We make moulded plastic and rubber parts, small turned and stamped metal parts and circuit boards, and want a finished product that fills those lines. A film-equipment dealer asks us for a small ducted quadcopter, flown by live video indoors and close to people.

1. Volume: 20,000 a year.
2. Size: 80 mm class, meaning 80 ± 2 mm between diagonally opposite rotor axes. At most 125 mm square and 70 mm high with antennas, not counting loose battery leads.
3. Take-off mass: at most 120 g, with video set and battery.
4. It carries a bought video set:
   - transmitter 30.5 mm wide, 32.5 mm long, 14.5 mm high, 28 g, with M1.6 clearance holes on a 25.5 mm square;
   - camera 20 mm wide, 18 mm deep, 8.3 g, with M2 threads in its sides, on a fixed cable;
   - two 5.8 GHz rod antennas.
5. Battery: our dealer's two-cell pack, 7.4 V, 450 mAh, 15.5 x 58 x 12 mm, 25.5 g, XT30 plug. It is changed by hand without tools and must stay put in flight.
6. Lift: 1.3 N from one propeller at full power alone, and at least three times take-off weight from all four together.
7. Hover time: at least 3.5 minutes a charge.
8. Camera tilt: adjustable from level to at least 35 degrees up, and held in flight.
9. Picture: no visible shake from the rotors.
10. Safety: blade tips guarded all round. It survives bumping a wall at 2 m/s.
11. Control: by 2.4 GHz radio.
12. Repair: propellers and single motors can be changed with hand tools.
13. Cost: works cost below 45 euros without video set and battery. Work that our own lines can do should stay here, unless the aircraft suffers for it.

## Design

Heights are measured from the top face of the airframe plate, z up, nose toward -y.

**What the numbers demand**

1. **Load cases.** At the 120 g limit, three times take-off weight is 3 x 0.12 x 9.81 = 3.5 N from four rotors. The highest thrust on one arm is 1.3 N, from a single motor at full power. A wall bump at 2 m/s carries 0.5 x 0.12 x 2² = 0.24 J. Video set and pack take about 63 g, so I budget 100 g in all.

2. **Propeller size.** The axes stand 80.8 mm apart on the diagonal, so neighbours are 57.1 mm apart. A 45 mm propeller in a ring 55 mm across leaves 2.1 mm between rings. A 50 mm propeller with the same clearance and flare needs a 60 mm ring. Even an 82 mm diagonal gives only 58 mm.

**Fitting a wide transmitter among four rotors**

3. **Motors hang under the plate.** With propellers above it, the transmitter's rounded rear corner would lie 17.2 mm from a rotor axis, inside the 22.5 mm blade radius. The video set would need a tower above the blades. Hanging the rotors leaves the plate's top free. The price is that the transmitter shades part of the intakes, a loss the lift test must include.

4. **Camera between the front arms.** Ahead of the rings, its 18 mm depth would bring the length to 130 mm. Here it stays inside the rings' outline.

5. **Leaning antennas.** Upright in the same sockets they would reach 70.9 mm. At 41 degrees above horizontal they end at about 63.6 mm.

6. **Flight board turned 45 degrees.** Its 25.5 mm hole square then puts four posts on the aircraft's axes, in the gaps between rings. Unturned, the posts would stand 22.4 mm from the rotor axes, inside the rings. The board carries control, motor stages and the 2.4 GHz receiver, which saves wiring between separate boards.

**A plate that carries thrust at the right price**

7. **Glass-epoxy plate, 1.6 mm.** Carbon laminate is stiffer, but the cost aim and our laminate line favour glass. An arm is 4.6 mm wide and 25 mm long from hub edge to rotor axis. Its root stress is 1.3 x 25 / (4.6 x 1.6² / 6) = 17 MPa, far below the laminate's bending strength of some 340 MPa. With a modulus of 20 GPa the arm alone bends 0.2 mm at its tip. Braces 2.4 mm wide join front and rear arms on each side.

**Guarding the blades and holding the pack**

8. **One PA6 moulding for rings, posts and cradle.** Four separate rings need a smaller tool, but also four sets of joints that each add position error. The bore is 46.8 mm, so a tip clears it by 0.9 mm. If PA6 swells 0.5% with moisture, a ring's centre moves 40.4 x 0.005 = 0.2 mm, which the gap absorbs. The 1.3 mm ring wall can flex in a bump, but 0.9 mm brings it onto the blades. Stopping 0.24 J in that travel takes 270 N on average, so the wall's stiffness has to be worked out and probably raised.

9. **Pack held by foam and a catch.** A strap is a loose part. Here the pack slides along the cradle's roof to a front stop. A 6 mm foam pad, squeezed by 1.6 mm, lifts its tail in front of a catch 1.5 mm deep. Dipping the pack 2 degrees lowers its tail 50 x tan 2° = 1.75 mm, which clears the catch.

**Turning 7.4 V into 1.3 N**

10. **Direct-drive outrunners.** A geared motor adds wear and parts. I use an 11 mm stator, 2.1 mm high, wound for 14,000 rpm/V. That gives 60 / (2π x 14,000) = 0.68 mN m per ampere, or 7 mN m at 10.5 A. At an estimated 55,000 rpm the shaft power is 0.007 x 5,760 = 40 W. Ideal power for 1.3 N through a 45 mm disc is about 24 W, so the propeller must reach 60% of ideal.

11. **Thrust path.** The propeller pushes up on the bell cap. The cap bears on the shaft's 2.3 mm collar, which bears on the lower of two 1.5 x 4 x 1.2 mm bearings. A washer and clip only keep the bell from dropping off.

12. **Push-on propellers.** The hub needs 7 / 0.75 = 9.3 N of friction at the shaft's surface. A bore 0.03 to 0.095 mm under shaft size is to provide the grip without screws; what creep and heat leave of it at the loose end has to be worked out. PA6 suits the 0.65 mm tip.

**Keeping rotor shake out of the picture**

13. **A floating cage.** Bolting the video set to the plate would pass rotor vibration straight to the lens. One PA6 cage holds transmitter, camera and antennas, so they move together on four hollow silicone dampers. Two pins stand 1.0 mm under the transmitter's edges as stops, but the tips of its screws meet the plate after 0.9 mm, so a hard bump loads them first. The pins must grow from 1.6 to 1.8 mm to act sooner.

14. **Camera clamped between cheeks.** One M2 screw a side is both pivot and clamp. Ribs stop the camera at 0 and 40 degrees. Its weight acts within about 5 mm of the pivot, so the screws must hold roughly 0.4 mN m at rest.

**Wires past the blades**

15. Three leads run under each arm to a plug beside the board. The video harness rises on the rear centre line, where the blade circles are 12.1 mm apart. The receiver's antenna passes through the hub floor. Two 20 AWG wires end in a free XT30 plug, which is the only isolator. With all four motors at full power a fresh pack would drive 35 A through it, above its 30 A peak. The flight board therefore measures the pack's current and eases the motors to hold it to 30 A at peak and 15 A lasting.

**Making**

- Duct, cage, propellers: injection moulded PA6. Draft is 1 degree on most of the duct's walls. Slides form the battery tunnel and the cage's sides; the slanted antenna bores are reamed.
- Plate: glass-epoxy, drilled and routed in stacks.
- Flight board: eight layers, 1.2 mm, assembled on our line.
- Dampers and grommets: moulded silicone. Battery pad: die-cut foam.
- Motor base: turned and milled aluminium. Bell cap: milled and turned aluminium. Flux ring: turned steel.
- Laminations: stamped electrical steel. Shaft: headed, hardened and ground stainless steel.
- Spacers: turned aluminium. Bushes and stop pins: turned and knurled brass, the pins nickel-plated.
- Bought: video set, battery, magnets, bearings, copper wire, connectors, electronic components, screws, press nuts, inserts, washers and clips.

**Assembly and service**

1. Bond, coat and wind each stator; press in its bearings. Build and balance the bell, slide it in, and fit washer and clip.
2. Fit inserts and dampers to the empty cage. Slide the transmitter in sideways and screw it down, then add camera, antennas and harness.
3. Press nuts and stop pins into the plate, screw on the motors, and pull the dampers through by their tails.
4. Solder the board's connectors and battery lead; fit grommets and spacers.
5. Set inserts, bushes and foam pad in the duct. Lay board and airframe on the posts. Drive the side screws from above and the end screws from below, since the video set covers the end posts.
6. Plug in motors and harness, test, press on the propellers, and load the pack.

To change a motor, take out the pack, whose edge lies under the blades, pull the propeller, unplug the motor, undo three screws and lower it through the ring.

**Check against the brief**

- 1, volume: tooling and processes are chosen for 20,000 a year; line capacity to be tested.
- 2, size: met; 80.8 mm diagonal (80 ± 2), 112.1 mm square (limit 125), about 63.6 mm high (limit 70).
- 3, mass: to be weighed. The budget is 100 g; moulded walls and the glass plate may bring it to 107 g.
- 4, video set: fits at nominal size, but the transmitter has only 0.2 mm under the top frame; the tolerances of case and cage have to be added up.
- 5, battery: tool-free change met by geometry (1.75 mm dip, 1.5 mm catch); the foam's hold in hard flight is to be tested.
- 6, lift: missed, since the motor plugs aren't rated for the 10.5 A that 1.3 N takes. Once a stronger connection is found, the lift is to be tested, with the board holding the pack's current to the XT30's ratings. Pack sag leaves an estimated 0.9 N each with all four at full power: 3.6 / (0.107 x 9.81) = 3.4 times weight.
- 7, hover: to be tested. At an estimated 5 A and 80% discharge, 0.36 / 5 x 60 = 4.3 minutes.
- 8, tilt: range met, 0 to 40 degrees (35 asked); holding in flight to be tested.
- 9, picture: to be tested, with the glass arms' flexibility in mind.
- 10, safety: tips are guarded all round by rings 4.9 mm deep, but the blades stay open above and below, where fingers can reach them; the instructions warn to keep hands off while the motors are armed. That hazard stays open: grilles must be designed, or the dealer asked whether open ducts will do. Bump to be tested.
- 11, radio: receiver included; range to be tested.
- 12, repair: single motors come out with hand tools; the force to pull a propeller at the tight end of its bore tolerance is to be tested.
- 13, cost: not costed; the sum against 45 euros is due before release. The glass plate, single duct moulding, screwless propellers and in-house motor parts serve it. Spacers, bushes and stop pins are turned here too; bought, they would take eight small parts an aircraft away from our own lines.

Weak spots: full-power bursts exceed the catalogue rating of the motor plugs, and so may a hover's 10.5 x 0.26 / 1.3 = 2.1 A. Before release a connection has to be worked out that bears 10.5 A, fits the 4.4 mm between board and plate, and still comes apart with hand tools; the model doesn't have it. No fuse backs up the board's current limit; one that rides out 30 A is still to be found. The aircraft also stands on a cradle only about 19 by 16 mm, so it tips easily on rough ground; it needs wider feet.

design.py (build123d, millimetres) builds the pieces and their assembly, and ends with product, the parts list, where each made piece names the folder of its shop programs. Its other words: bodies: what moves as one, the first standing still; joins: how the copies of a body hold; joints: a tree, each at 0 in the pose drawn; after: joints that move first; holds_by: the pair that keeps a setting, or hand, or load; flexible: thin and springy; stops: copies that meet at the end of a range; cables: drawn only; order: each copy with the way it comes from, and how far; show: about six seconds of the product at work; comes_out: pulls right out; bends: pressed aside as the other moves; yearly: how many are made in a year; spec: the ratings, loads, sizes and flows of such a product; turn: leaves its place by turning; drives: what moves each axis; balances: it walks, flies, swims or balances; tolerances: datums, sizes and fits that matter, by piece. Part 1 of 2:

FILE: design.py
"""Ducted 80 mm pusher quadcopter with a cased HD video set. The nose points to -y, the left side to +x."""
from math import cos, radians, sin, sqrt, tan

from build123d import *


# ---- Layout. Heights named _Z are measured from the top face of the plate.
WHEELBASE = 80.8
ARM = WHEELBASE / 2
SPAN = ARM / sqrt(2)  # a rotor axis, along x and along y
PLATE_HEIGHT = 33.5  # above the floor
STACK = 25.5  # square hole pattern of flight board and transmitter
POST = STACK / sqrt(2)  # the board is turned 45 degrees, so its holes lie on x and y
ARMS = (-45, 45, 135, 225)  # front left, rear left, rear right, front right
ROTORS = ("front left", "rear left", "rear right", "front right")
BLADE_ANGLES = (10, -13, -153, -55)
DRAFT = 1

# ---- Plate
PLATE_T = 1.6  # the laminate's stock thickness
ARM_W = 4.6
BRACE_X, BRACE_W = 30.5, 2.4
HUB_SIDE, HUB_R = 30.8, 2.7
HUB_WINDOW, HUB_WINDOW_CUT = 23, 13
MOTOR_PCD = 6.6  # three M1.4, the 11xx motor mount
PAD_R, PAD_LOBE, PAD_NECK = 1.8, (-2.3, 5.3), -5.1  # along and across the arm, from the rotor axis
SHAFT_HOLE_D, MOTOR_HOLE_D, FRAME_HOLE_D = 4, 1.5, 2.2
SIDE_POSTS, END_POSTS = ((POST, 0), (-POST, 0)), ((0, POST), (0, -POST))  # the video set covers the end posts, so their screws go in from below
NUT_D, NUT_H, NUT_SHANK_D, NUT_SHANK_L = 4, 1.2, 3, 1  # M2 press nut with a knurled shank, for those two screws
PINS, PIN_D, PIN_H = ((15.5, 2.7), (-15.5, 2.7)), 1.8, 1.6  # stop pins: after 1 mm of the dampers' travel the transmitter's edges come down on them
PIN_SHANK_D, PIN_SHANK_L = 1.2, 1.5  # knurled
PLATE_GRIP = 0.05  # of its holes on pins and nuts
PLATE_FILLET, CROTCH_R = 1.2, 1.4
EAR_R = 3

# ---- Duct
RIM_R, BORE_R, DUCT_WALL = 27.5, 23.4, 1.3
CROWN_Z, RIM_Z, EXIT_Z = -9.6, -9.9, -14.5
LIP_W, LIP_H = 0.6, 0.6
FLARE_R, FLARE_Z = 24.3, -11.6  # a point on the bell mouth
OUTER_WEB, INNER_WEB, WEB_W, WEB_H = 41.2, SPAN, 1.6, 3
WEB_FLARE = 0.9
RIB_W = 1.2
HUB_WALL_R = RIM_R + 0.2  # the hub's walls follow the rings from post to post
POST_D, POST_Z, POST_CORE_D = 6, -8.1, 2.2
FRAME_INSERT_D, FRAME_INSERT_L = 3, 3  # heat-set insert or bush; its knurl is 3.3 across and melts its way in
INSERT_GRIP = 0.08  # of the body under the knurl
SCREW_WELL_D = 3.8  # in the end posts
DRAIN_X, DRAIN_D = 12.3, 3  # in the hub's floor; the receiver's antenna hangs through the right one

# ---- Pack and cradle
PACK_W, PACK_L, PACK_H = 15.5, 58, 12
PACK_TOP = -15.5  # the cradle's roof keeps the pack 1.5 under the blades
CRADLE_W, CRADLE_L, CRADLE_WALL = 16.2, 16, 1.2
SHUT_OFF = 3  # slope of the cradle's open ends
GATE_D = 3
ROOF_SLOT, ROOF_SLOT_L = 7, 20
PAD_T, PAD_W, PAD_L, PAD_CORNER = 6, 13, 14, 2
PAD_SQUEEZE, FLOOR_SLOPE = 1.6, 3  # the floor falls toward the rear, so that the pack's nose rides up on the pad
CRADLE_FLOOR_Z = PACK_TOP - PACK_H - PAD_T + PAD_SQUEEZE  # under the middle of the pad
CRADLE_FLOOR = Plane.XY.offset(CRADLE_FLOOR_Z).rotated((-FLOOR_SLOPE, 0, 0))
STOP_W, STOP_L, STOP_T, STOP_Z = 9, 4, 1.4, -23  # ahead of the pack
CATCH_W, CATCH_T, CATCH_H, CATCH_PLAY = 4.8, 2, 1.5, 0.8  # behind the pack
PACK_PIVOT, PACK_DIP = (-POST - POST_D / 2, STOP_Z), 2  # to pass the catch the pack dips by this angle, its nose between roof and stop

# ---- Motor, size 1102. Its heights run down from the plate's underside.
BASE_T, BASE_HUB_D, LOBE_R = 1.6, 5.8, 1.5
TUBE_D, TUBE_BORE, TUBE_END = 5, 3.2, -5.6
TUBE_FLAT = 2.35  # from the axis; it lines up the laminations' teeth
BEARING_D, BEARING_W = 4, 1.2  # 681X, 1.5 x 4 x 1.2
BEARING_SEAT = BEARING_D - 0.01  # N7; each bearing is shut in between its shoulder and the shaft's collar or the washer
BEARING_INNER_D, BALL_D, BALLS = 2.3, 0.7, 7
MOTOR_THREAD, MOTOR_PITCH = 1.4, 0.3
TAP_DEPTH = 2.3  # the holes run on into the hub's side, so that no screw bottoms
BOND = 0.02  # glue line
STATOR_D, STACK_TOP, SHEET_T, SHEETS = 11, -3.2, 0.35, 6
TEETH, TOOTH_W, YOKE_R, SHOE_R, SLOT_GAP = 9, 1.2, 3.2, 5, 0.8
COIL_RISE, COIL_WIDTHS, SLOT_COAT = 0.7, (2.3, 3.3), 0.1  # the coils lie on the stack's green epoxy coat
AIR_GAP, POLES, MAGNET_T, MAGNET_H, MAGNET_ARC = 0.15, 12, 0.6, 2.7, 24
MAGNET_R = STATOR_D / 2 + AIR_GAP
BELL_D, RING_TOP, RING_H = 14, -2.9, 3.3
RING_BORE = 2 * (MAGNET_R + MAGNET_T + BOND)
CAP_TOP = RING_TOP - MAGNET_H
CAP_FLANGE, CAP_WEB, CAP_FACE, CAP_END = RING_TOP - RING_H, -6.3, -7.1, -7.6
CAP_HUB_D, CAP_EDGE = 3.6, 0.5
COMB_H, SEAT_ARC = 0.5, MAGNET_ARC + 0.4  # a tooth of the cap stands in each gap between the magnets
VENTS, VENT_D, VENT_PCD = 6, 2.6, 7.6
SHAFT_D, PROP_SEAT, SHAFT_TOP, PRESS = 1.5, 5, 1.4, 0.02
CAP_BORE, COLLAR_D = SHAFT_D - PRESS, 2.3  # the cap is pressed home on the shaft's collar, which bears on the lower bearing
JOURNAL_D = SHAFT_D - 0.01  # above the collar the shaft is ground to slide through both bearings
SHAFT_END = CAP_END - PROP_SEAT
WASHER_D, WASHER_T = 2.4, 0.2
CLIP_D, CLIP_T, GROOVE_D, GROOVE_W = 3, 0.3, 1.2, 0.4  # DIN 6799 1.2
END_PLAY = 0.1  # between the shaft's collar and its clip
GROOVE_Z = WASHER_T + CLIP_T + END_PLAY - GROOVE_W
LEAD_IN = 0.15

# ---- Propeller, 45 mm. Rows: radius, trailing edge, leading edge, rise of the leading edge, thickness.
PROP_D, BLADES = 45, 3
HUB_D, HUB_H, HUB_BORE = 4.6, 5, SHAFT_D - 0.05  # push-on bore for a 1.5 shaft, as conditioned
HUB_BORE_LIMITS = (-0.045, 0.02)  # its grip alone drives the propeller
BLADE = ((1.2, -1, 1.3, 1.7, 1.3), (5, -0.9, 4.1, 3, 1.1), (9, -1, 6.1, 3.7, 0.9), (13, -1.4, 6, 3.3, 0.8), (17, -2.1, 4.7, 2.4, 0.7),
         (20, -2.8, 3.1, 1.7, 0.65), (22.8, -3.4, 1.1, 1.1, 0.65))
BLADE_FOOT, TRAILING_T, CAMBER = 0.4, 0.2, 0.06  # the tip is no thinner than the 0.6 wall that the mould fills
AEROFOIL = ((0, 1.2), (0.2, 1.1), (0.8, 1), (0.9, 1.2), (1, 0))  # Bezier points behind the nose: share of the chord, and of the thickness over TRAILING_T

# ---- Transmitter
UNIT_W, UNIT_L, UNIT_H, UNIT_R = 30.5, 32.5, 14.5, 2.5
UNIT_Y, UNIT_Z = 3.1, 2.6
UNIT_TOP = UNIT_Z + UNIT_H
UNIT_HOLES = [(x * STACK / 2, UNIT_Y + y * STACK / 2) for x in (1, -1) for y in (1, -1)]
UNIT_SEAT = 0.2  # depth of the screw seats
UNIT_BEVEL, UNIT_BEVEL_L = 1.8, 19
COVER_Y, COVER_X, NOTCH_PITCH = 10.3, 10.9, 5.6  # the antenna cover and the notches in its rear edge
USB_Y, USB_Z, USB_W, USB_H, USB_DEPTH = 5.5, 2.5, 8.9, 3.2, 6.5  # USB-C receptacle
UNIT_PORT_Z = 3.8  # six-way socket in the rear face

# ---- Cage
CAGE_TOP, FRAME_T = 19.4, 2.1
FRAME_Z = CAGE_TOP - FRAME_T
CAGE_X, RAIL_X, CHEEK_X, WAIST_X = 11.4, 10.2, 10, 7.2  # half widths: outside, inside at the top, inside at the camera
BROW_Y, TAIL_Y, TAIL_BAR_Y = -22.4, 23.3, 22.3
KNEES_Y, WAIST_Y = (-8, 14.4), (-3.4, 9.6)
BAR_Y = (-20, -15.6)
FRONT_WINDOW = ((RAIL_X, BAR_Y[1]), (RAIL_X, -8.5), (4.7, -2.4))
MIDDLE_WINDOW = ((5.2, -1), (5.2, 6.2))
REAR_WINDOW = ((4.3, 8), (RAIL_X, 14.8), (RAIL_X, TAIL_BAR_Y))
DECK_Z, DECK_T = 4, 1.2
FOOT_Z, SOLE_Z, FOOT_X = UNIT_Z, 1, 15.5
FRONT_FOOT_Y, REAR_FOOT_Y = (BAR_Y[1], -7), (13.2, 19.6)
FRONT_POST_Y, REAR_POST_Y = -13.4, 21.2
HEEL_X, HEEL_Z, HEEL_R, HEEL_BLEND = 16.4, 3.1, 1.8, 2  # the block behind each rear corner of the transmitter
HEEL_SOLE_X, HEEL_SOLE_Z, HEEL_SOLE_R = 12.2, 0.3, 1.2  # it hangs lower than the feet, between the plate's ear and arm
HEEL_RIB = ((CAGE_X, 9), (14.5, 6.3), (HEEL_X, FOOT_Z))  # the arc of its rib, in x and z
NOSE = ((-35.3, 8.4), (-36, 5), (-38.9, 3.2), (-38.9, -0.9), (-35, -0.7), (-31, 0.2), (-22, SOLE_Z))
CHEEK_WINDOW = ((BAR_Y[1], FRAME_Z), (-21.6, FRAME_Z), (-29.6, 10.1), (-29.6, 5.8), (-21.2, DECK_Z), (BAR_Y[1], DECK_Z))
GUSSET_T, GUSSET_Z = 1.2, 8.4
TIE_W = 1.6  # between the rear lugs; the front stays open below, so that the camera goes in on its cable
CHANNEL_Y, CHANNEL_Z, CHANNEL_T = -16.6, 13, 1.4  # the right post steps round the camera's cable, which slides in with the transmitter
PIVOT_Y, PIVOT_Z, PIVOT_BOSS_D, PIVOT_BOSS_H, PIVOT_RECESS_D = -32.8, 5, 5.2, 0.6, 3.9
SPARE_R, SPARE_ANGLE, SPARE_SINK = 4.8, 237, 0.3  # the camera's second thread, about the pivot with the camera level; the cheek has a sunk hole for it
STRUT_RIB_X = 7.8  # a rib inside each strut, whose nose stops the camera's back at both ends of the tilt
EDGE = 0.25
UNIT_INSERT_D, UNIT_INSERT_HEAD = 2.6, (3.4, 0.3)  # headed M1.6 heat-set insert
UNIT_SCREW_ROOM = 3  # round the heads of the transmitter's screws
SOCKET_D, SOCKET_BORE, SOCKET_DEPTH = 5.4, 3.4, 9.5
SOCKET_SLIT = 2  # along the socket's underside: it lets the socket spring, and a connected feed be laid in

# ---- Dampers, spacers and grommets
DAMPERS = ((7.3, -17.8), (-7.3, -17.8), (7.3, 23), (-7.3, 23))
DAMPER_D, DAMPER_NECK, DAMPER_BORE, LUG_R, LUG_ROOT_X = 5.2, 2.8, 1.2, 2.7, 5.7
DAMPER_LIP_D, DAMPER_LIP_T, DAMPER_LIP_H = 4.6, 0.7, 1.5
DAMPER_TAIL_D, DAMPER_TAIL_L, DAMPER_STUB = 2.4, 12, 0.5  # it is pulled through the plate by its tail, which is then cut off to a stub
DAMPER_H = DECK_Z - DECK_T
SPACER_D, SPACER_BORE, SPACER_L = 3, 2.1, -PLATE_T - POST_Z  # the frame screws clamp the plate on these
SPACER_FLANGE = (5, 0.5)  # under the plate; it spans the press nut's hole
GROMMET_D, GROMMET_NECK, GROMMET_BORE, GROMMET_SQUEEZE = 5, 4, SPACER_D, 0.1

# ---- Antennas
ANTENNA_X, ANTENNA_Y, ANTENNA_Z, ANTENNA_SLOPE = 7.8, 25.9, 15.4, 41  # the mouth of the socket
SLEEVE_D, SLEEVE_L, TAPER_L, NECK_D, NECK_L = 4.7, 6.6, 2.4, 2.9, 3.3
WHIP_D, WHIP_L = 0.7, 9.7
SPIGOT_D, SPIGOT_L = SOCKET_BORE + 0.09, 4

# ---- Camera, about its pivot
TILT, TILT_RANGE = 14, (0, 40)
CAMERA_H, CAMERA_CORNER, CAMERA_FRONT, CAMERA_SEAM, CAMERA_BACK = 16.8, 3, -5.8, -3.4, 6.6
OPTIC_Z, HOOD_R, HOOD_WALL, HOOD_Y, PETAL_L, PETAL_W = -2.1, 9.6, 0.8, -9.6, 2, 9
BARREL_R, SCOOP_W, SCOOP_L, SCOOP_SLOPE = 8.6, 6.2, 2.4, 16
BEZEL_R, GLASS_R = 7.3, 6.1
CAMERA_HOLES, CAMERA_THREAD_L = ((0, 0), (SPARE_R * cos(radians(SPARE_ANGLE)), SPARE_R * sin(radians(SPARE_ANGLE)))), 3.5

# ---- Flight board, in its own square frame; the tail is on the +x +y corner
BOARD_SIDE, BOARD_T, BOARD_Z = 31.2, 1.2, -7.2  # its parts stay 1 clear of plate and duct
BOARD_R = (BOARD_SIDE - STACK) / 2
TAIL_W, TAIL_END, TAIL_R = 18, 30, 3  # carries the battery pads and the video socket
TAB_W, TAB_END, TAB_R = 9, 27.5, 1  # on the right corner, for the USB socket
MOTOR_PORT_OFFSET = 7.4  # along the edge, toward the left and right corners
SOCKET_REACH = 16.7  # mouth of a motor socket from the board's centre
MOTOR_SOCKET = (3, 1.25, 5.5, 5.5, 3.4)  # ways, pitch, width, depth, height: Molex PicoBlade 53048
VIDEO_SOCKET = (6, 1, 8, 4.25, 2.9)  # JST SH
USB_SOCKET = (4, 1, 6, 4.25, 2.9)  # JST SH
SH_SETBACK = 0.7  # of a JST SH mouth from the edge
RECEIVER_PAD = (-8.5, 5.5)
SHELL, PLUG_OUT, PLUG_IN = 0.5, 1.3, 3
BATTERY_PAD_X, BATTERY_PAD_Y = 6.7, 25.6  # the wires are hooked through plated holes here

# ---- Supply
XT30_W, XT30_H, XT30_L, XT30_PINS = 10.2, 5.2, 9.6, 5  # Amass XT30
XT30_AT, XT30_TURN = (1, 55.5, -4.1), (9, -20, -9)
SHRINK_D, SHRINK_L = 2.6, 10


def polar(radius, angle):
    return radius * cos(radians(angle)), radius * sin(radians(angle))


def both_sides(half):
    """A closed outline from its left half."""
    return [*half, *[(-x, y) for x, y in reversed(half)]]


def near(shapes, *places):
    """Of vertices, the nearest to each place."""
    return [shapes.sort_by_distance(place)[0] for place in places]


def inside_corners(sketch):
    """The sharp re-entrant corners of a flat outline."""
    face = sketch.face()
    probes = [Vector(*polar(0.05, a)) for a in range(5, 360, 15)]
    return [v for v in face.vertices() if sum(face.is_inside(Vector(v) + p) for p in probes) > len(probes) / 2 + 1]


def make_plate():
    """z = 0 is its underside."""
    on_arm = lambda along, across: tuple(Vector(ARM + along, across).rotate(Axis.Z, 45))[:2]
    edge, hub, tip = ARM_W / sqrt(2), HUB_SIDE / sqrt(2), MOTOR_PCD / 2 + 2 * PAD_R
    ear_x, brace_out, brace_in = DAMPERS[0][0] + EAR_R, BRACE_X + BRACE_W / 2, BRACE_X - BRACE_W / 2
    tip_x = on_arm(tip, 0)[0]
    rear = [((brace_out, tip_x - (tip_x - brace_out) / tan(radians(15))), 6), (on_arm(tip, 0), PAD_R), (on_arm(*PAD_LOBE), PAD_R),
            (on_arm(PAD_NECK, ARM_W / 2), PLATE_FILLET), ((ear_x, ear_x + edge), PLATE_FILLET)]
    front = [((x, -y), r) for (x, y), r in reversed(rear)]
    left = [((ear_x, DAMPERS[0][1] - EAR_R), EAR_R), *front, *rear, ((ear_x, DAMPERS[2][1] + EAR_R), EAR_R)]
    bay = [((brace_in, brace_in - edge), CROTCH_R), (((hub + edge) / 2, (hub - edge) / 2), PLATE_FILLET)]
    bay += [((hub, 0), HUB_R), *[((x, -y), r) for (x, y), r in reversed(bay)]]
    with BuildPart() as plate:
        with BuildSketch() as outline:  # arms, three-lobed motor pads, side braces, ears for the dampers
            Polygon(*both_sides([p for p, _ in left]), align=None)
            for side in (1, -1):
                Polygon(*[(side * x, y) for (x, y), _ in bay][::side], align=None, mode=Mode.SUBTRACT)
            for (x, y), radius in left + bay:
                fillet(near(outline.vertices(), (x, y), (-x, y)), radius)
        extrude(amount=PLATE_T, dir=(0, 0, 1))
        with BuildSketch() as window:
            Rectangle(HUB_WINDOW, HUB_WINDOW, rotation=45)
            Rectangle(2 * HUB_WINDOW_CUT, 2 * HUB_WINDOW_CUT, mode=Mode.INTERSECT)
            fillet(window.vertices(), 2 * PLATE_FILLET)
        extrude(amount=PLATE_T, mode=Mode.SUBTRACT)
        with PolarLocations(ARM, 4, 45):
            Hole(SHAFT_HOLE_D / 2)
            with PolarLocations(MOTOR_PCD / 2, 3):
                Hole(MOTOR_HOLE_D / 2)
        with Locations(*SIDE_POSTS):
            Hole(FRAME_HOLE_D / 2)
        with Locations(*END_POSTS):
            Hole((NUT_SHANK_D - PLATE_GRIP) / 2)
        with Locations(*PINS):
            Hole((PIN_SHANK_D - PLATE_GRIP) / 2)
        with Locations(*DAMPERS):
            Hole(DAMPER_NECK / 2)
    return plate.part


def ring_room():
    """The air inside one ring, out to the middle of its wall."""
    half = DUCT_WALL / 2
    with BuildPart() as room:
        with BuildSketch(Plane.XZ):
            with BuildLine():
                top, foot = (RIM_R - half, RIM_Z - 0.1), (BORE_R + half, EXIT_Z)
                ThreePointArc(foot, (FLARE_R + half, FLARE_Z - 0.2), top)
                Polyline(top, (top[0], 0), (0, 0), (0, EXIT_Z), foot)
            make_face()
        revolve(axis=Axis.Z)
    return room.part


def hub_outline(wall):
    """The star between the rings, to the outer (+) or inner (-) face of its walls."""
    with BuildSketch(Plane.XY.offset(RIM_Z)) as star:
        Rectangle(2 * (POST + wall), 2 * (POST + wall))
        with PolarLocations(ARM, 4, 45):
            Circle(HUB_WALL_R - RIB_W / 2 - wall, mode=Mode.SUBTRACT)
    return star.sketch


def hub_room():
    with BuildPart() as room:
        extrude(hub_outline(-RIB_W / 2), amount=PACK_TOP + CRADLE_WALL - RIM_Z, taper=DRAFT)
    return room.part


def pack_tunnel(reach, wall=0):
    """The room for pack and pad, as far as reach from the middle; it widens toward the rear."""
    with BuildPart() as tunnel:
        for y in (-reach, reach):
            half, floor = CRADLE_W / 2 + y * tan(radians(DRAFT / 2)) + wall, CRADLE_FLOOR_Z - y * tan(radians(FLOOR_SLOPE)) - wall
            with BuildSketch(Plane.XZ.offset(-y)):
                Polygon(*both_sides([(half, floor), (half, PACK_TOP)]), align=None)
        loft()
    return tunnel.part


def make_duct():
    room = ring_room()
    with BuildPart() as ring:  # bell mouth, rounded lip, thin exit
        with BuildSketch(Plane.XZ):
            with BuildLine():
                foot, crown, rim = (BORE_R, EXIT_Z), (RIM_R - LIP_W, CROWN_Z), (RIM_R, RIM_Z)
                lip, heel = (RIM_R - 0.05, RIM_Z - LIP_H), (BORE_R + DUCT_WALL, EXIT_Z)
                ThreePointArc(foot, (FLARE_R, FLARE_Z), crown)
                TangentArc(crown, rim, tangent=(1, 0))
                Line(rim, lip)
                ThreePointArc(lip, (FLARE_R + DUCT_WALL, FLARE_Z - 0.4), heel)
                Line(heel, foot)
            make_face()
        revolve(axis=Axis.Z)
    with BuildPart() as webs:  # the two webs between a pair of rings
        with BuildSketch(Plane.XY.offset(RIM_Z)):
            for x, reach in ((OUTER_WEB, 8), (INNER_WEB, 4)):
                with BuildLine():
                    for side in (1, -1):
                        a, b = x + side * WEB_W / 2, x + side * (WEB_W / 2 + WEB_FLARE * (2 if x == OUTER_WEB and side > 0 else 1))
                        Spline((b, -reach), (a, 0), (b, reach))
                    flare = WEB_FLARE * (2 if x == OUTER_WEB else 1)
                    for end in (reach, -reach):
                        Line((x - WEB_W / 2 - WEB_FLARE, end), (x + WEB_W / 2 + flare, end))
                make_face()
        extrude(amount=-WEB_H)
        with BuildSketch(Plane.XY.offset(RIM_Z)):  # a saddle from the post to the inner web
            with Locations(((POST + INNER_WEB) / 2, 0)):
                Rectangle(INNER_WEB - POST, 2 * POST_D)
        extrude(amount=-RIB_W)
        with BuildSketch(Plane.XY.offset(RIM_Z)):  # the post's bulkhead and spine
            with Locations((POST, 0)):
                Rectangle(RIB_W + 0.2, 3 * POST_D)
                Rectangle(INNER_WEB - POST, RIB_W + 0.2, align=(Align.MIN, Align.CENTER))
        extrude(amount=EXIT_Z - RIM_Z + 0.2, taper=DRAFT)
    lean = tan(radians(DRAFT))
    depth, hub_depth = RIM_Z + PLATE_HEIGHT, RIM_Z - PACK_TOP
    top_x = CRADLE_W / 2 + CRADLE_WALL + depth * lean
    top_y = CRADLE_L / 2 + depth * tan(radians(SHUT_OFF))
    with BuildPart() as hub:  # a tray between the four posts; its floor is the cradle's roof
        extrude(hub_outline(RIB_W / 2), amount=-hub_depth, taper=DRAFT)
        with BuildPart():  # cradle, open at both ends
            with BuildSketch(Plane.XY.offset(RIM_Z)):
                Rectangle(2 * top_x, 2 * top_y)
            with BuildSketch(Plane.XY.offset(-PLATE_HEIGHT)):
                Rectangle(CRADLE_W + 2 * CRADLE_WALL, CRADLE_L)
            loft()
        add(hub_room(), mode=Mode.SUBTRACT)
        add(pack_tunnel(top_y + 1), mode=Mode.SUBTRACT)
        with BuildSketch(CRADLE_FLOOR.offset(-CRADLE_WALL)):  # the side walls go on as skids
            Rectangle(CRADLE_W - 0.4, 2 * CRADLE_L)
        extrude(amount=-3, mode=Mode.SUBTRACT)
        with BuildSketch(Plane.XY.offset(-PLATE_HEIGHT)):  # a foot that takes the sprue
            Circle(GATE_D / 2)
        extrude(amount=PLATE_HEIGHT + CRADLE_FLOOR_Z - CRADLE_WALL / 2)
        with BuildSketch(Plane.XY.offset(PACK_TOP)):  # lets cooling air through
            Rectangle(ROOF_SLOT, ROOF_SLOT_L)
        extrude(amount=CRADLE_WALL, taper=-SHUT_OFF, mode=Mode.SUBTRACT)
        with Locations((DRAIN_X, 0, PACK_TOP + CRADLE_WALL), (-DRAIN_X, 0, PACK_TOP + CRADLE_WALL)):
            Hole(DRAIN_D / 2, CRADLE_WALL)
    with BuildPart() as duct:
        add(hub.part)
        with PolarLocations(0, 4):
            add(webs.part)
        with BuildSketch(Plane.XY.offset(RIM_Z)):  # the pack's stop, a channel under the front rings
            with Locations((0, -PACK_L / 2 + 0.2)):
                Rectangle(STOP_W, STOP_L, align=(Align.CENTER, Align.MAX))
                with Locations((0, -STOP_T - 0.2)):
                    Rectangle(STOP_W - 2 * STOP_T - 0.4, STOP_L, align=(Align.CENTER, Align.MAX), mode=Mode.SUBTRACT)
        extrude(amount=STOP_Z - RIM_Z, taper=DRAFT)
        with BuildPart() as catch:  # the pad lifts the pack's tail in front of it
            with BuildSketch(Plane.XY.offset(RIM_Z)):
                with Locations((0, PACK_L / 2 + CATCH_PLAY)):
                    Rectangle(CATCH_W, CATCH_T, align=(Align.CENTER, Align.MIN))
            extrude(amount=PACK_TOP - CATCH_H - RIM_Z, taper=DRAFT)
            fillet(catch.faces().sort_by(Axis.Z)[0].edges(), 0.7)
        with BuildSketch(Plane.XY.offset(RIM_Z)):  # ties the catch to the inner web
            with Locations((0, INNER_WEB)):
                Rectangle(2 * CATCH_W, CATCH_T, align=(Align.CENTER, Align.MIN))
        extrude(amount=-WEB_H)
        with PolarLocations(ARM, 4, 45):
            add(room, mode=Mode.SUBTRACT)
            add(ring.part)
        with BuildPart() as post:
            with BuildSketch(Plane.XY.offset(RIM_Z)):
                with PolarLocations(POST, 4):
                    Circle(POST_D / 2)
            seats = post.pending_faces[:]
            extrude(amount=POST_Z - RIM_Z, taper=DRAFT)
            extrude(seats, amount=hub_depth, dir=(0, 0, -1), taper=DRAFT)
        with Locations((0, 0, POST_Z)), PolarLocations(POST, 4):
            CounterBoreHole(POST_CORE_D / 2, (FRAME_INSERT_D - INSERT_GRIP) / 2, FRAME_INSERT_L, POST_Z - PACK_TOP)
        with BuildSketch(Plane.XY.offset(POST_Z - FRAME_INSERT_L)):
            with Locations(*END_POSTS):
                Circle(SCREW_WELL_D / 2)
        extrude(amount=PACK_TOP - POST_Z + FRAME_INSERT_L, taper=-DRAFT / 2, mode=Mode.SUBTRACT)
    return duct.part


def socket_plane(side=1):
    """On the mouth of an antenna socket, z along the antenna."""
    return Plane((side * ANTENNA_X, ANTENNA_Y, ANTENNA_Z), (1, 0, 0), (0, *polar(1, ANTENNA_SLOPE)))


def socket_axis_z(y):
    return ANTENNA_Z + (y - ANTENNA_Y) * tan(radians(ANTENNA_SLOPE))


def cheek_holes():
    """In y and z: the pivot, and the spare hole over the camera's second thread."""
    y, z = polar(SPARE_R, SPARE_ANGLE - TILT)
    return (PIVOT_Y, PIVOT_Z), (PIVOT_Y + y, PIVOT_Z + z)


def tilt_stop():
    """In y and z, the nose and the crest of the strut's rib: the camera's back lies on the face under the nose when level, and on the face over it when fully raised."""
    y, z = PIVOT_Y + CAMERA_BACK, PIVOT_Z - CAMERA_BACK * tan(radians(TILT_RANGE[1] / 2))
    return (y, z), (y + (DECK_Z - z) * tan(radians(TILT_RANGE[1])), DECK_Z)


def heel():
    """A block with a rounded corner, which sweeps up into an arched rib on the rear post."""
    front, rib_y, top = REAR_FOOT_Y[1], TAIL_Y - GUSSET_T, HEEL_RIB[0][1]
    with BuildPart() as block:
        with BuildSketch(Plane.XZ.offset(-TAIL_Y)) as section:
            with BuildLine():
                ThreePointArc(*HEEL_RIB)
                Polyline(HEEL_RIB[-1], (HEEL_X, HEEL_SOLE_Z), (HEEL_SOLE_X, HEEL_SOLE_Z), (CAGE_X, SOLE_Z), (CHEEK_X, SOLE_Z), (CHEEK_X, top), HEEL_RIB[0])
            make_face()
            fillet(near(section.vertices(), (HEEL_X, HEEL_SOLE_Z)), HEEL_SOLE_R)
        extrude(amount=TAIL_Y - front, dir=(0, -1, 0))
        with BuildSketch(Plane.YZ) as sweep_up:
            with Locations((rib_y, HEEL_Z)):
                Rectangle(rib_y - front, top, align=(Align.MAX, Align.MIN))
            fillet(near(sweep_up.vertices(), (rib_y, HEEL_Z)), HEEL_BLEND)
        extrude(amount=HEEL_X, mode=Mode.SUBTRACT)
        with BuildSketch() as plan:
            Rectangle(HEEL_X + 0.1, TAIL_Y + 0.1, align=Align.MIN)
            fillet(near(plan.vertices(), (HEEL_X, TAIL_Y)), HEEL_R)
        extrude(amount=top, mode=Mode.INTERSECT)
    return block.part


def make_cage(drilled=True):
    """The slits core the antenna sockets to an even wall. The moulds' slides run only square, so the slanted bores are reamed."""
    lug_x, rear_block, (nose, crest) = DAMPERS[0][0] - LUG_R, heel(), tilt_stop()
    with BuildPart() as side:
        with BuildSketch(Plane.YZ.offset(CHEEK_X)) as cheek:  # camera cheek with its sloping rail, strut and post
            Polygon((FRONT_POST_Y, SOLE_Z), (FRONT_POST_Y, CAGE_TOP), (BROW_Y, CAGE_TOP), *NOSE, align=None)
            fillet(near(cheek.vertices(), (BROW_Y, CAGE_TOP)), 5)
            fillet(near(cheek.vertices(), *NOSE[:2]), 1.6)
            fillet(near(cheek.vertices(), *NOSE[2:4]), 2.2)
            Polygon(*CHEEK_WINDOW, align=None, mode=Mode.SUBTRACT)
            fillet(near(cheek.vertices(), *CHEEK_WINDOW[1:4]), 1.2)
            Polygon((REAR_POST_Y, SOLE_Z), (TAIL_Y, SOLE_Z), (TAIL_Y, GUSSET_Z), (ANTENNA_Y - 0.3, ANTENNA_Z - 0.2),
                    (TAIL_Y, FRAME_Z), (REAR_POST_Y, FRAME_Z), align=None)  # rear post
        extrude(amount=CAGE_X - CHEEK_X)
        add(rear_block)
        with BuildSketch(Plane.XZ):  # draft of the inner faces
            Polygon((CHEEK_X, DECK_Z), (RAIL_X, FRAME_Z), (RAIL_X, CAGE_TOP), (0, CAGE_TOP), (0, DECK_Z), align=None)
        extrude(amount=50, both=True, mode=Mode.SUBTRACT)
        with BuildSketch(Plane.XY.offset(SOLE_Z)) as feet:  # the transmitter stands on these
            Polygon((CHEEK_X, FRONT_FOOT_Y[0]), (FOOT_X - 2, FRONT_FOOT_Y[0]), (FOOT_X, FRONT_FOOT_Y[0] + 2.6),
                    (FOOT_X, FRONT_FOOT_Y[1]), (CHEEK_X, FRONT_FOOT_Y[1]), align=None)
            toes = (UNIT_W / 2, REAR_FOOT_Y[0]), (UNIT_W / 2, REAR_FOOT_Y[1] - 2)
            Polygon((CHEEK_X, REAR_FOOT_Y[0]), *toes, (UNIT_W / 2 - 1.6, REAR_FOOT_Y[1]), (CHEEK_X, REAR_FOOT_Y[1]), align=None)
            fillet(near(feet.vertices(), (FOOT_X, FRONT_FOOT_Y[1]), (FOOT_X, FRONT_FOOT_Y[0] + 2.6), *toes), 2)
        extrude(amount=FOOT_Z - SOLE_Z)
        with BuildSketch(Plane.XZ.offset(-FRONT_FOOT_Y[0] - GUSSET_T)):  # front gusset
            Polygon((CAGE_X, FOOT_Z), (FOOT_X - 2, FOOT_Z), (FOOT_X - 2, FOOT_Z + 0.6), (CAGE_X, GUSSET_Z), align=None)
        extrude(amount=GUSSET_T)
        with BuildSketch(Plane.YZ.offset(STRUT_RIB_X)):  # rib with the tilt stop
            Polygon(crest, nose, (nose[0], SOLE_Z), (nose[0] + DECK_T, SOLE_Z), (crest[0] + DECK_T / 2, DAMPER_H), (BAR_Y[0], DAMPER_H), (BAR_Y[0], DECK_Z), align=None)
        extrude(amount=CHEEK_X - STRUT_RIB_X, dir=(1, 0, 0))
        with BuildSketch(Plane.XY.offset(DAMPER_H)):  # damper lugs
            for (x, y), root, tie in zip(DAMPERS[::2], (LUG_ROOT_X, lug_x), (FRONT_POST_Y - TIE_W / 2, REAR_POST_Y - TIE_W / 2)):
                with Locations((x, y)):
                    Circle(LUG_R)
                with Locations(((x + CAGE_X - 0.5) / 2, y)):
                    Rectangle(CAGE_X - 0.5 - x, 2 * LUG_R)
                with Locations(((root + CAGE_X - 0.5) / 2, (y + tie) / 2)):
                    Rectangle(CAGE_X - 0.5 - root, abs(y - tie))
            with Locations(((CAGE_X - 0.5) / 2, REAR_POST_Y - TIE_W / 2)):
                Rectangle(CAGE_X - 0.5, TIE_W)
        extrude(amount=DECK_T)
        with BuildPart():  # antenna socket, hung from the rear bar by a web
            with BuildSketch(socket_plane()):
                Circle(SOCKET_D / 2)
            extrude(amount=-SOCKET_DEPTH, taper=-DRAFT)
            split(bisect_by=Plane((0, REAR_POST_Y, DECK_Z), z_dir=(0, *polar(1, -DRAFT))))
            with BuildSketch(Plane.YZ.offset(lug_x)):
                Polygon((TAIL_BAR_Y, FRAME_Z), *[(y, socket_axis_z(y)) for y in (TAIL_BAR_Y - 0.1, TAIL_Y + 0.1)], (TAIL_Y, FRAME_Z), align=None)
            extrude(amount=CAGE_X - 0.5 - lug_x)
        with BuildSketch(socket_plane()):
            with Locations((0, SOCKET_BORE / 2)):
                SlotOverall(2 * SOCKET_BORE - 0.4, SOCKET_SLIT, rotation=90)
        extrude(amount=SOCKET_DEPTH, dir=-socket_plane().z_dir, mode=Mode.SUBTRACT)
        if drilled:
            with Locations(socket_plane()):
                Hole(SOCKET_BORE / 2, SOCKET_DEPTH)
        with BuildSketch(Plane.YZ.offset(CAGE_X)):  # rim round the camera screw
            with Locations((PIVOT_Y, PIVOT_Z)):
                Circle(PIVOT_BOSS_D / 2)
                Circle(PIVOT_RECESS_D / 2, mode=Mode.SUBTRACT)
        extrude(amount=PIVOT_BOSS_H)
        with Locations(Plane.YZ.offset(CAGE_X)):
            pivot, spare = cheek_holes()
            with Locations(pivot):
                Hole(FRAME_HOLE_D / 2, CAGE_X - CHEEK_X + EDGE)
            with Locations(spare):
                CounterSinkHole(FRAME_HOLE_D / 2, FRAME_HOLE_D / 2 + SPARE_SINK, CAGE_X - CHEEK_X, 90)
        with BuildSketch(Plane.XY.offset(SOLE_Z)):
            with Locations(*UNIT_HOLES[:2]):
                Circle(UNIT_INSERT_D / 2 - 2 * PRESS)
            with Locations(*DAMPERS[::2]):
                Circle(DAMPER_NECK / 2)
        extrude(amount=DECK_Z - SOLE_Z, mode=Mode.SUBTRACT)
        with BuildSketch(Plane.XY.offset(SOLE_Z)):  # the inserts' heads lie flush
            with Locations(*UNIT_HOLES[:2]):
                Circle(UNIT_INSERT_HEAD[0] / 2)
        extrude(amount=UNIT_INSERT_HEAD[1], mode=Mode.SUBTRACT)
    with BuildPart() as cage:
        with BuildSketch(Plane.XY.offset(FRAME_Z)) as frame:  # waisted top frame with its windows
            knees = [(CAGE_X, KNEES_Y[0]), (WAIST_X, WAIST_Y[0]), (WAIST_X, WAIST_Y[1]), (CAGE_X, KNEES_Y[1])]
            Polygon(*both_sides([(CAGE_X, BAR_Y[0]), *knees, (CAGE_X, TAIL_Y)]), align=None)
            fillet(near(frame.vertices(), *both_sides(knees)), 3)
            fillet(near(frame.vertices(), *both_sides([(CAGE_X, TAIL_Y)])), 1)
            for window in (FRONT_WINDOW, MIDDLE_WINDOW, REAR_WINDOW):
                Polygon(*both_sides(window), align=None, mode=Mode.SUBTRACT)
            fillet(near(frame.vertices(), *both_sides([*FRONT_WINDOW[1:], *REAR_WINDOW[:2]])), 1.6)
            fillet(near(frame.vertices(), *both_sides(MIDDLE_WINDOW)), 0.8)
            with Locations(*UNIT_HOLES):
                Circle(UNIT_SCREW_ROOM / 2, mode=Mode.SUBTRACT)
        extrude(amount=FRAME_T)
        add(side.part)
        mirror(side.part, Plane.YZ)
        with BuildSketch(Plane.YZ.offset(-CAGE_X)):  # channel for the camera's cable
            with Locations((CHANNEL_Y - CHANNEL_T, FRAME_Z)):
                Rectangle(BAR_Y[1] - CHANNEL_Y + CHANNEL_T, FRAME_Z - CHANNEL_Z + CHANNEL_T, align=(Align.MIN, Align.MAX))
        extrude(amount=CAGE_X - lug_x)
        with BuildSketch(Plane.YZ.offset(-CAGE_X)):
            with Locations((CHANNEL_Y, FRAME_Z)):
                Rectangle(FRONT_POST_Y - CHANNEL_Y, FRAME_Z - CHANNEL_Z, align=(Align.MIN, Align.MAX))
        extrude(amount=CAGE_X - lug_x, mode=Mode.SUBTRACT)
        top = cage.faces().sort_by(Axis.Z)[-1]
        chamfer([e for window in top.inner_wires() for e in window.edges()], EDGE)
    return cage.part


def make_damper():
    """Hollow ball with a neck and a lip at each end; it stands on the plate. The open end is folded into its lug while the cage is empty."""
    neck, lip, bore, tail = DAMPER_NECK / 2, DAMPER_LIP_D / 2, DAMPER_BORE / 2, DAMPER_TAIL_D / 2
    low, high = -PLATE_T, DAMPER_H + DECK_T
    with BuildPart() as damper:
        with BuildSketch(Plane.XZ):
            with BuildLine():
                Polyline((lip, 0), (neck, 0), (neck, low), (lip, low), (lip, low - DAMPER_LIP_T), (tail, low - DAMPER_LIP_H),
                         (tail, low - DAMPER_LIP_H - DAMPER_STUB), (0, low - DAMPER_LIP_H - DAMPER_STUB), (0, 0.5), (bore, 0.5))
                ThreePointArc((bore, 0.5), (neck - 0.2, DAMPER_H / 2), (bore, DAMPER_H - 0.5))
                Polyline((bore, DAMPER_H - 0.5), (bore, high + DAMPER_LIP_H), (neck - 0.3, high + DAMPER_LIP_H), (lip, high + DAMPER_LIP_T),
                         (lip, high), (neck, high), (neck, DAMPER_H), (lip, DAMPER_H))
                ThreePointArc((lip, DAMPER_H), (DAMPER_D / 2, DAMPER_H / 2), (lip, 0))
            make_face()
        revolve(axis=Axis.Z)
    return damper.part


def make_grommet():
    """Floats the board on a spacer, lightly squeezed between the post and the spacer's flange; z = 0 is the board's underside."""
    low = (POST_Z - BOARD_Z) * (1 + GROMMET_SQUEEZE)
    high = BOARD_T + (-PLATE_T - SPACER_FLANGE[1] - BOARD_Z - BOARD_T) * (1 + GROMMET_SQUEEZE)
    with BuildPart() as grommet:
        with BuildSketch(Plane.XZ) as section:
            out, neck, bore = GROMMET_D / 2, GROMMET_NECK / 2, GROMMET_BORE / 2
            Polygon((bore, low), (out, low), (out, 0), (neck, 0), (neck, BOARD_T), (out, BOARD_T), (out, high), (bore, high), align=None)
            fillet(near(section.vertices(), (out, low), (out, high)), 0.3)
        revolve(axis=Axis.Z)
    return grommet.part


def base_outline():
    """The three lobes of the motor's foot."""
    with BuildSketch() as foot:
        Circle(BASE_HUB_D / 2 + 0.2)
        with PolarLocations(MOTOR_PCD / 4, 3):
            SlotCenterToCenter(MOTOR_PCD / 2, 2 * LOBE_R)
        fillet(inside_corners(foot.sketch), 1.2)
    return foot.sketch


def make_motor_base():
    foot = base_outline()
    with BuildPart() as base:
        extrude(foot, amount=-BASE_T)
        with BuildSketch(Plane.XZ) as tube:
            Polygon((0, 0), (0, TUBE_END), (TUBE_D / 2, TUBE_END), (TUBE_D / 2, STACK_TOP), (BASE_HUB_D / 2, STACK_TOP), (BASE_HUB_D / 2, 0), align=None)
            chamfer(near(tube.vertices(), (TUBE_D / 2, TUBE_END)), LEAD_IN)
        revolve(axis=Axis.Z)
        with BuildSketch(Plane.XZ):  # a bearing seat with a shoulder at each end
            seat, bore = BEARING_SEAT / 2, TUBE_BORE / 2
            Polygon((0, 0), (0, TUBE_END), (seat + 0.1, TUBE_END), (seat, TUBE_END + 0.1), (seat, TUBE_END + BEARING_W), (bore, TUBE_END + BEARING_W),
                    (bore, -BEARING_W), (seat, -BEARING_W), (seat, -0.1), (seat + 0.1, 0), align=None)
        revolve(axis=Axis.Z, mode=Mode.SUBTRACT)
        with Locations((TUBE_FLAT, 0, STACK_TOP)):
            Box(1, TUBE_D, STACK_TOP - TUBE_END, align=(Align.MIN, Align.CENTER, Align.MAX), mode=Mode.SUBTRACT)
        with PolarLocations(MOTOR_PCD / 2, 3):
            Hole(MOTOR_THREAD / 2, TAP_DEPTH)
    return base.part


def make_lamination():
    with BuildPart() as lamination:
        with BuildSketch():
            Circle(STATOR_D / 2)
            Circle(SHOE_R, mode=Mode.SUBTRACT)
            with PolarLocations(SHOE_R, TEETH, 180 / TEETH):
                Rectangle(2, SLOT_GAP, mode=Mode.SUBTRACT)
            with PolarLocations((YOKE_R + SHOE_R) / 2, TEETH):
                Rectangle(SHOE_R - YOKE_R + 0.4, TOOTH_W)
            Circle(YOKE_R)
            Circle(TUBE_D / 2 + BOND, mode=Mode.SUBTRACT)
            with Locations((TUBE_FLAT + BOND, 0)):
                Rectangle(0.3, 2, align=(Align.MIN, Align.CENTER))
        extrude(amount=SHEET_T)
    return lamination.part


def make_winding():
    """Nine coils and the wire that links them; z = 0 is the middle of the stack."""
    stack = SHEETS * SHEET_T
    root, tip = YOKE_R + SLOT_COAT, SHOE_R - 0.3
    with BuildPart() as coil:
        for x, width, rise in ((root, COIL_WIDTHS[0], 0.5), (tip - 0.4, COIL_WIDTHS[1] - 0.2, COIL_RISE), (tip, COIL_WIDTHS[1] - 0.4, 0.5)):
            with BuildSketch(Plane.YZ.offset(x)):
                RectangleRounded(width, stack + 2 * rise, 0.4 * width)
        loft(ruled=True)
        Box(2 * STATOR_D, TOOTH_W + 2 * SLOT_COAT, stack + 2 * SLOT_COAT, mode=Mode.SUBTRACT)
    with BuildPart() as winding:
        with PolarLocations(0, TEETH):
            add(coil.part)
        with Locations((0, 0, stack / 2 + 0.3)):
            Torus(root + 0.1, 0.3 - SLOT_COAT / 2)
    return winding.part


def make_bearing_ring(inner):
    """681X ball bearing: the inner ring, or the outer ring with its balls."""
    bore, outside = (SHAFT_D, BEARING_INNER_D) if inner else (TUBE_BORE, BEARING_D)
    track = (BEARING_INNER_D + TUBE_BORE) / 4
    with BuildPart() as ring:
        with BuildSketch(Plane.XZ) as section:
            with Locations(((bore + outside) / 4, BEARING_W / 2)):
                Rectangle((outside - bore) / 2, BEARING_W)
            chamfer(section.vertices().group_by(Axis.X)[0 if inner else -1], 0.08)
            if inner:
                with Locations((track, BEARING_W / 2)):
                    Circle(BALL_D / 2 + 0.01, mode=Mode.SUBTRACT)
        revolve(axis=Axis.Z)
        if not inner:
            with Locations((0, 0, BEARING_W / 2)), PolarLocations(track, BALLS, 10):
                Sphere(BALL_D / 2, rotation=(0, 0, 180))
    return ring.part


def make_flux_ring():
    with BuildPart() as ring:
        with BuildSketch():
            Circle(BELL_D / 2)
            Circle(RING_BORE / 2, mode=Mode.SUBTRACT)
        extrude(amount=-RING_H)
    return ring.part


def make_magnet():
    with BuildPart() as magnet:
        with BuildSketch(Plane.XZ):
            with Locations((MAGNET_R, 0)):
                Rectangle(MAGNET_T, MAGNET_H, align=(Align.MIN, Align.MAX))
        revolve(axis=Axis.Z, revolution_arc=MAGNET_ARC)
    return magnet.part


def make_bell_cap():
    bore, spigot, rim, comb = CAP_BORE / 2, RING_BORE / 2 - BOND, BELL_D / 2, CAP_TOP + COMB_H
    with BuildPart() as cap:
        with BuildSketch(Plane.XZ) as section:
            Polygon((bore, CAP_WEB), (bore, CAP_END), (CAP_HUB_D / 2, CAP_END), (CAP_HUB_D / 2, CAP_FACE), (rim - CAP_EDGE, CAP_FACE),
                    (rim, CAP_FACE + CAP_EDGE), (rim, CAP_FLANGE), (spigot, CAP_FLANGE), (spigot, comb), (MAGNET_R, comb), (MAGNET_R, CAP_WEB), align=None)
            chamfer(near(section.vertices(), (bore, CAP_WEB)), LEAD_IN)
        revolve(axis=Axis.Z)
        with BuildSketch(Plane.XY.offset(CAP_TOP)):  # a seat for each magnet
            with PolarLocations(0, POLES, MAGNET_ARC / 2):
                Polygon(polar(STATOR_D / 2, -SEAT_ARC / 2), polar(rim, -SEAT_ARC / 2), polar(rim, SEAT_ARC / 2), polar(STATOR_D / 2, SEAT_ARC / 2), align=None)
        extrude(amount=COMB_H, mode=Mode.SUBTRACT)
        with PolarLocations(VENT_PCD / 2, VENTS):
            Hole(VENT_D / 2, -CAP_END)
    return cap.part


def make_shaft():
    r, journal, groove, foot = SHAFT_D / 2, JOURNAL_D / 2, GROOVE_D / 2, GROOVE_Z
    with BuildPart() as shaft:
        with BuildSketch(Plane.XZ) as section:
            Polygon((0, SHAFT_END), (r, SHAFT_END), (r, CAP_WEB), (COLLAR_D / 2, CAP_WEB), (COLLAR_D / 2, TUBE_END), (journal, TUBE_END),
                    (journal, foot), (groove, foot), (groove, foot + GROOVE_W), (journal, foot + GROOVE_W), (journal, SHAFT_TOP), (0, SHAFT_TOP), align=None)
            chamfer(near(section.vertices(), (r, SHAFT_END), (journal, SHAFT_TOP)), LEAD_IN)
        revolve(axis=Axis.Z)
    return shaft.part


def make_sleeve(outside, bore, length, head=None):
    """Washers, spacers, inserts and press nuts; a head is a diameter and a height, at the lower end."""
    with BuildPart() as sleeve:
        Cylinder(outside / 2, length, align=(Align.CENTER, Align.CENTER, Align.MAX))
        if head:
            with Locations((0, 0, -length)):
                Cylinder(head[0] / 2, head[1], align=(Align.CENTER, Align.CENTER, Align.MIN))
        Hole(bore / 2)
    return sleeve.part


def make_pin():
    """Shouldered press-in pin; its shoulder is at z = 0."""
    with BuildPart() as pin:
        Cylinder(PIN_D / 2, PIN_H, align=(Align.CENTER, Align.CENTER, Align.MIN))
        Cylinder(PIN_SHANK_D / 2, PIN_SHANK_L, align=(Align.CENTER, Align.CENTER, Align.MAX))
        ends = pin.edges().filter_by(GeomType.CIRCLE).sort_by(Axis.Z)
        chamfer([ends[0], ends[-1]], LEAD_IN)
    return pin.part


def make_clip():
    with BuildPart() as clip:
        with BuildSketch():
            Circle(CLIP_D / 2)
            Circle(GROOVE_D / 2, mode=Mode.SUBTRACT)
            Polygon((0, -0.5), (0.4, -0.5), (CLIP_D / 2, -0.8), (CLIP_D / 2, 0.8), (0.4, 0.5), (0, 0.5), align=None, mode=Mode.SUBTRACT)
        extrude(amount=CLIP_T)
    return clip.part


def camber_point(row, along):
    """In y and z, a Bezier point of a blade section's middle line; along is 0 at its nose and 1 at its tail."""
    _, trailing, leading, rise, _ = row
    chord = leading - trailing
    return Vector(leading - along * chord, BLADE_FOOT + (1 - along) * rise + 4 * CAMBER * chord * along * (1 - along))

def make_propeller():
    """Turns anticlockwise seen from above; z = 0 is the hub's lower face."""
    with BuildPart() as blade:
        for row in BLADE:
            with BuildSketch(Plane.YZ.offset(row[0])):
                with BuildLine():
                    faces = [Bezier(camber_point(row, 0), *[camber_point(row, along) + (0, side * (TRAILING_T + share * (row[4] - TRAILING_T)) / 2) for along, share in AEROFOIL])
                             for side in (1, -1)]
                    Line(faces[0] @ 1, faces[1] @ 1)
                make_face()
        loft()
        Cylinder(PROP_D / 2, 4 * HUB_H, rotation=(0, 0, 180), mode=Mode.INTERSECT)
    with BuildPart() as propeller:
        with BuildSketch():
            Circle(HUB_D / 2)
        extrude(amount=HUB_H, taper=DRAFT)
        with PolarLocations(0, BLADES):
            add(blade.part)
        Hole(HUB_BORE / 2)
        chamfer(propeller.edges().filter_by(GeomType.CIRCLE).group_by(Axis.Z)[-1].sort_by(SortBy.RADIUS)[0], 2 * LEAD_IN)
    return propeller.part


def make_propeller_cw():
    right_handed = make_propeller()
    with BuildPart() as propeller:
        mirror(right_handed, Plane.XZ)
    return propeller.part


def board_outline():
    with BuildSketch() as outline:
        RectangleRounded(BOARD_SIDE, BOARD_SIDE, BOARD_R)
        with Locations(polar(TAIL_END - 10, 45)):
            RectangleRounded(20, TAIL_W, TAIL_R, rotation=45)
        with Locations(polar(TAB_END - 10, 135)):
            RectangleRounded(20, TAB_W, TAB_R, rotation=135)
        fillet(inside_corners(outline.sketch), 1)
    return outline.sketch


def make_flight_board():
    outline = board_outline()
    with BuildPart() as board:
        extrude(outline, amount=BOARD_T)
        with GridLocations(STACK, STACK, 2, 2):
            Hole(GROMMET_NECK / 2)
    return board.part


def make_socket(ways, pitch, width, depth, height):
    """Side-entry board socket with a keyway; it stands on z = 0, its mouth at y = 0 facing -y."""
    with BuildPart() as socket:
        Box(width, depth, height, align=(Align.CENTER, Align.MIN, Align.MIN))
        with Locations((0, 0, SHELL)):
            Box(width - 2 * SHELL, PLUG_IN, height - 2 * SHELL, align=(Align.CENTER, Align.MIN, Align.MIN), mode=Mode.SUBTRACT)
            Box(pitch, PLUG_IN, height, align=(Align.CENTER, Align.MIN, Align.MIN), mode=Mode.SUBTRACT)
    return socket.part


def make_plug(ways, pitch, width, depth, height):
    """Crimp housing for that socket, with its key, latch windows and wire entries."""
    with BuildPart() as plug:
        with Locations((0, 0, SHELL)):
            Box(width - 2 * SHELL + PRESS, PLUG_IN, height - 2 * SHELL, align=(Align.CENTER, Align.MIN, Align.MIN))
            Box(pitch - 0.1, PLUG_IN, height - SHELL, align=(Align.CENTER, Align.MIN, Align.MIN))
            Box(width, PLUG_OUT, height - SHELL, align=(Align.CENTER, Align.MAX, Align.MIN))
        with Locations((0, -0.4, height)), GridLocations(pitch, 0, ways, 1):
            Box(0.5, 0.8, 0.8, mode=Mode.SUBTRACT)
        with Locations((0, -PLUG_OUT, height / 2)), GridLocations(pitch, 0, ways, 1):
            Box(0.7 * pitch, 0.6, 1.1, mode=Mode.SUBTRACT)
    return plug.part


def make_transmitter():
    """Cased video transmitter; z = 0 is its underside."""
    with BuildPart() as unit:
        with BuildSketch():
            RectangleRounded(UNIT_W, UNIT_L, UNIT_R)
        extrude(amount=UNIT_H)
        with BuildSketch(Plane.XY.offset(UNIT_H)):  # bevels along the sides
            with GridLocations(UNIT_W + 4, 0, 2, 1):
                RectangleRounded(4 + 2 * UNIT_BEVEL, UNIT_BEVEL_L + 2 * UNIT_BEVEL, UNIT_BEVEL + 0.6)
        extrude(amount=-UNIT_BEVEL - 0.1, taper=45, mode=Mode.SUBTRACT)
        with Locations((0, 0, UNIT_H)):
            with GridLocations(STACK, STACK, 2, 2):
                CounterBoreHole(0.9, 1.6, UNIT_SEAT, UNIT_H)
            with Locations((0, COVER_Y)):  # seam of the antenna cover
                Box(2 * COVER_X, 0.3, 0.6, mode=Mode.SUBTRACT)
            with Locations((0, COVER_Y + 0.7 + UNIT_R + 1)), GridLocations(2 * (COVER_X + UNIT_R), 0, 2, 1):  # the rear screws' stepped pads
                Box(2 * UNIT_R, 2 * (UNIT_R + 1), 2 * UNIT_SEAT, mode=Mode.SUBTRACT)
                with Locations((0, -UNIT_R - 1)):
                    Box(2 * UNIT_R, 0.3, 1.2, mode=Mode.SUBTRACT)
            with Locations((0, UNIT_L / 2)), GridLocations(NOTCH_PITCH, 0, 4, 1):  # cable notches and latches
                Box(1.6, 1.4, 6, mode=Mode.SUBTRACT)
        with GridLocations(UNIT_W, UNIT_BEVEL_L + 2 * UNIT_BEVEL - 1, 2, 2):  # seams of the side panels
            Box(0.4, 0.2, 2 * (UNIT_H - UNIT_BEVEL), mode=Mode.SUBTRACT)
        for side in (1, -1):
            with BuildSketch(Plane.YZ.offset(side * UNIT_W / 2)):  # slanted vents
                vents = [(-8.6 + 2.4 * k, 10.1) for k in range(8)] + [(-8.4 + 2.4 * k, 4) for k in range(4)]
                for y, z in vents:
                    Polygon((y - 1.4, z + 1.2), (y + 0.2, z - 1.2), (y + 1.4, z - 1.2), (y - 0.2, z + 1.2), align=None)
                if side > 0:
                    with Locations((1.4, 7.2)):  # microSD slot
                        Rectangle(11.6, 1.2)
            extrude(amount=-side * 1.5, mode=Mode.SUBTRACT)
        with BuildSketch(Plane.YZ.offset(UNIT_W / 2)):
            with Locations((USB_Y, USB_Z)):
                SlotOverall(USB_W, USB_H)
        extrude(amount=-USB_DEPTH, mode=Mode.SUBTRACT)
        with Locations((0, UNIT_L / 2, UNIT_PORT_Z)):
            Box(VIDEO_SOCKET[2] - 2 * SHELL, 2 * PLUG_IN, VIDEO_SOCKET[4] - 2 * SHELL, mode=Mode.SUBTRACT)
            with Locations((0, 0, SHELL)):
                Box(VIDEO_SOCKET[1], 2 * PLUG_IN, VIDEO_SOCKET[4] - 2 * SHELL, mode=Mode.SUBTRACT)
    return unit.part


def make_usb_port():
    with BuildPart() as port:
        with BuildSketch(Plane.YZ):
            SlotOverall(USB_W, USB_H)
        extrude(amount=-USB_DEPTH)
        with BuildSketch(Plane.YZ):
            SlotOverall(USB_W - 0.6, USB_H - 0.6)
            Rectangle(6.7, 0.7, mode=Mode.SUBTRACT)
        extrude(amount=0.5 - USB_DEPTH, mode=Mode.SUBTRACT)
    return port.part


def optic_plane(y):
    """Square to the optical axis, z forward."""
    return Plane((0, y, OPTIC_Z), (1, 0, 0), (0, -1, 0))


def make_camera():
    front = HOOD_Y - PETAL_L
    with BuildPart() as camera:
        with BuildSketch(optic_plane(CAMERA_BACK)) as section:
            Rectangle(2 * CHEEK_X, CAMERA_H)
            chamfer(section.vertices(), CAMERA_CORNER)
            fillet(section.vertices(), 1.5)
        extrude(amount=CAMERA_BACK - CAMERA_FRONT)
        chamfer(camera.faces().sort_by(Axis.Y)[-1].edges(), 1)
        chamfer(camera.faces().sort_by(Axis.Y)[0].edges(), 0.6)
        with BuildSketch(optic_plane(CAMERA_SEAM)):  # seam between the case's halves
            Rectangle(2 * CHEEK_X + 1, CAMERA_H + 1)
            offset(section.sketch_local, -0.2, mode=Mode.SUBTRACT)
        extrude(amount=0.15, mode=Mode.SUBTRACT)
        with BuildSketch(Plane((0, CAMERA_SEAM, OPTIC_Z + CAMERA_H / 2 + 0.05), (1, 0, 0), (0, *polar(1, 90 - SCOOP_SLOPE)))):  # crescent behind the seam
            Ellipse(SCOOP_W / 2, SCOOP_L)
        extrude(amount=1, taper=-40, mode=Mode.SUBTRACT)
        with BuildSketch(Plane.YZ) as barrel:  # lens barrel, flared hood and bezel
            flare = [(CAMERA_FRONT - 0.2, BARREL_R), (HOOD_Y + 1.2, HOOD_R)]
            Polygon(*[(y, OPTIC_Z + r) for y, r in (
                (CAMERA_SEAM - 0.15, 0), (CAMERA_SEAM - 0.15, BARREL_R), *flare, (front, HOOD_R), (front, HOOD_R - HOOD_WALL), (HOOD_Y + 0.2, HOOD_R - HOOD_WALL),
                (HOOD_Y + 1, BEZEL_R + 0.5), (HOOD_Y + 1, BEZEL_R), (HOOD_Y + 0.3, BEZEL_R), (HOOD_Y, BEZEL_R - 0.3),
                (HOOD_Y, GLASS_R), (HOOD_Y + 1.4, GLASS_R), (HOOD_Y + 1.4, 0))], align=None)
            fillet(near(barrel.vertices(), *[(y, OPTIC_Z + r) for y, r in flare]), 4)
        revolve(axis=Axis((0, 0, OPTIC_Z), (0, 1, 0)))
        with BuildSketch(Plane.XY.offset(OPTIC_Z)) as cheeks:  # the hood keeps a rounded petal above and below
            petal = both_sides([(CHEEK_X, HOOD_Y), (PETAL_W / 2 + 1.4, HOOD_Y), (PETAL_W / 2, front + 0.1)])
            Polygon((CHEEK_X, front - 1), *petal, (-CHEEK_X, front - 1), align=None)
            fillet(near(cheeks.vertices(), *petal[1:-1]), 1.8)
        extrude(amount=HOOD_R + 1, both=True, dir=(0, 0, 1), mode=Mode.SUBTRACT)
        with Locations(Plane.YZ.offset(CHEEK_X), Plane.YZ.offset(-CHEEK_X)), Locations(*CAMERA_HOLES):
            Cylinder(1, 2 * CAMERA_THREAD_L, mode=Mode.SUBTRACT)  # M2
    return camera.part


def make_lens():
    with BuildPart() as lens:
        with BuildSketch(Plane.YZ):
            with BuildLine():
                rim, pole = (HOOD_Y + 0.9, OPTIC_Z + GLASS_R), (HOOD_Y + 0.1, OPTIC_Z)
                TangentArc(pole, rim, tangent=(0, 1))
                Polyline(rim, (HOOD_Y + 1.4, rim[1]), (HOOD_Y + 1.4, OPTIC_Z), pole)
            make_face()
        revolve(axis=Axis((0, 0, OPTIC_Z), (0, 1, 0)))
    return lens.part


def make_antenna():
    """Sleeve dipole under heat-shrink; its shoulder is at z = 0."""
    spigot, neck = SPIGOT_D / 2, SLEEVE_L + TAPER_L
    with BuildPart() as antenna:
        with BuildSketch(Plane.XZ) as section:
            Polygon((0, -SPIGOT_L), (spigot - 0.3, -SPIGOT_L), (spigot, 0.5 - SPIGOT_L), (spigot, 0), (SLEEVE_D / 2, 0), (SLEEVE_D / 2, SLEEVE_L),
                    (NECK_D / 2, neck), (NECK_D / 2, neck + NECK_L), (0, neck + NECK_L), align=None)
            fillet(near(section.vertices(), (SLEEVE_D / 2, SLEEVE_L), (NECK_D / 2, neck)), 2)
        revolve(axis=Axis.Z)
    return antenna.part


def make_whip():
    with BuildPart() as whip:
        Cylinder(WHIP_D / 2, WHIP_L, align=(Align.CENTER, Align.CENTER, Align.MIN))
    return whip.part
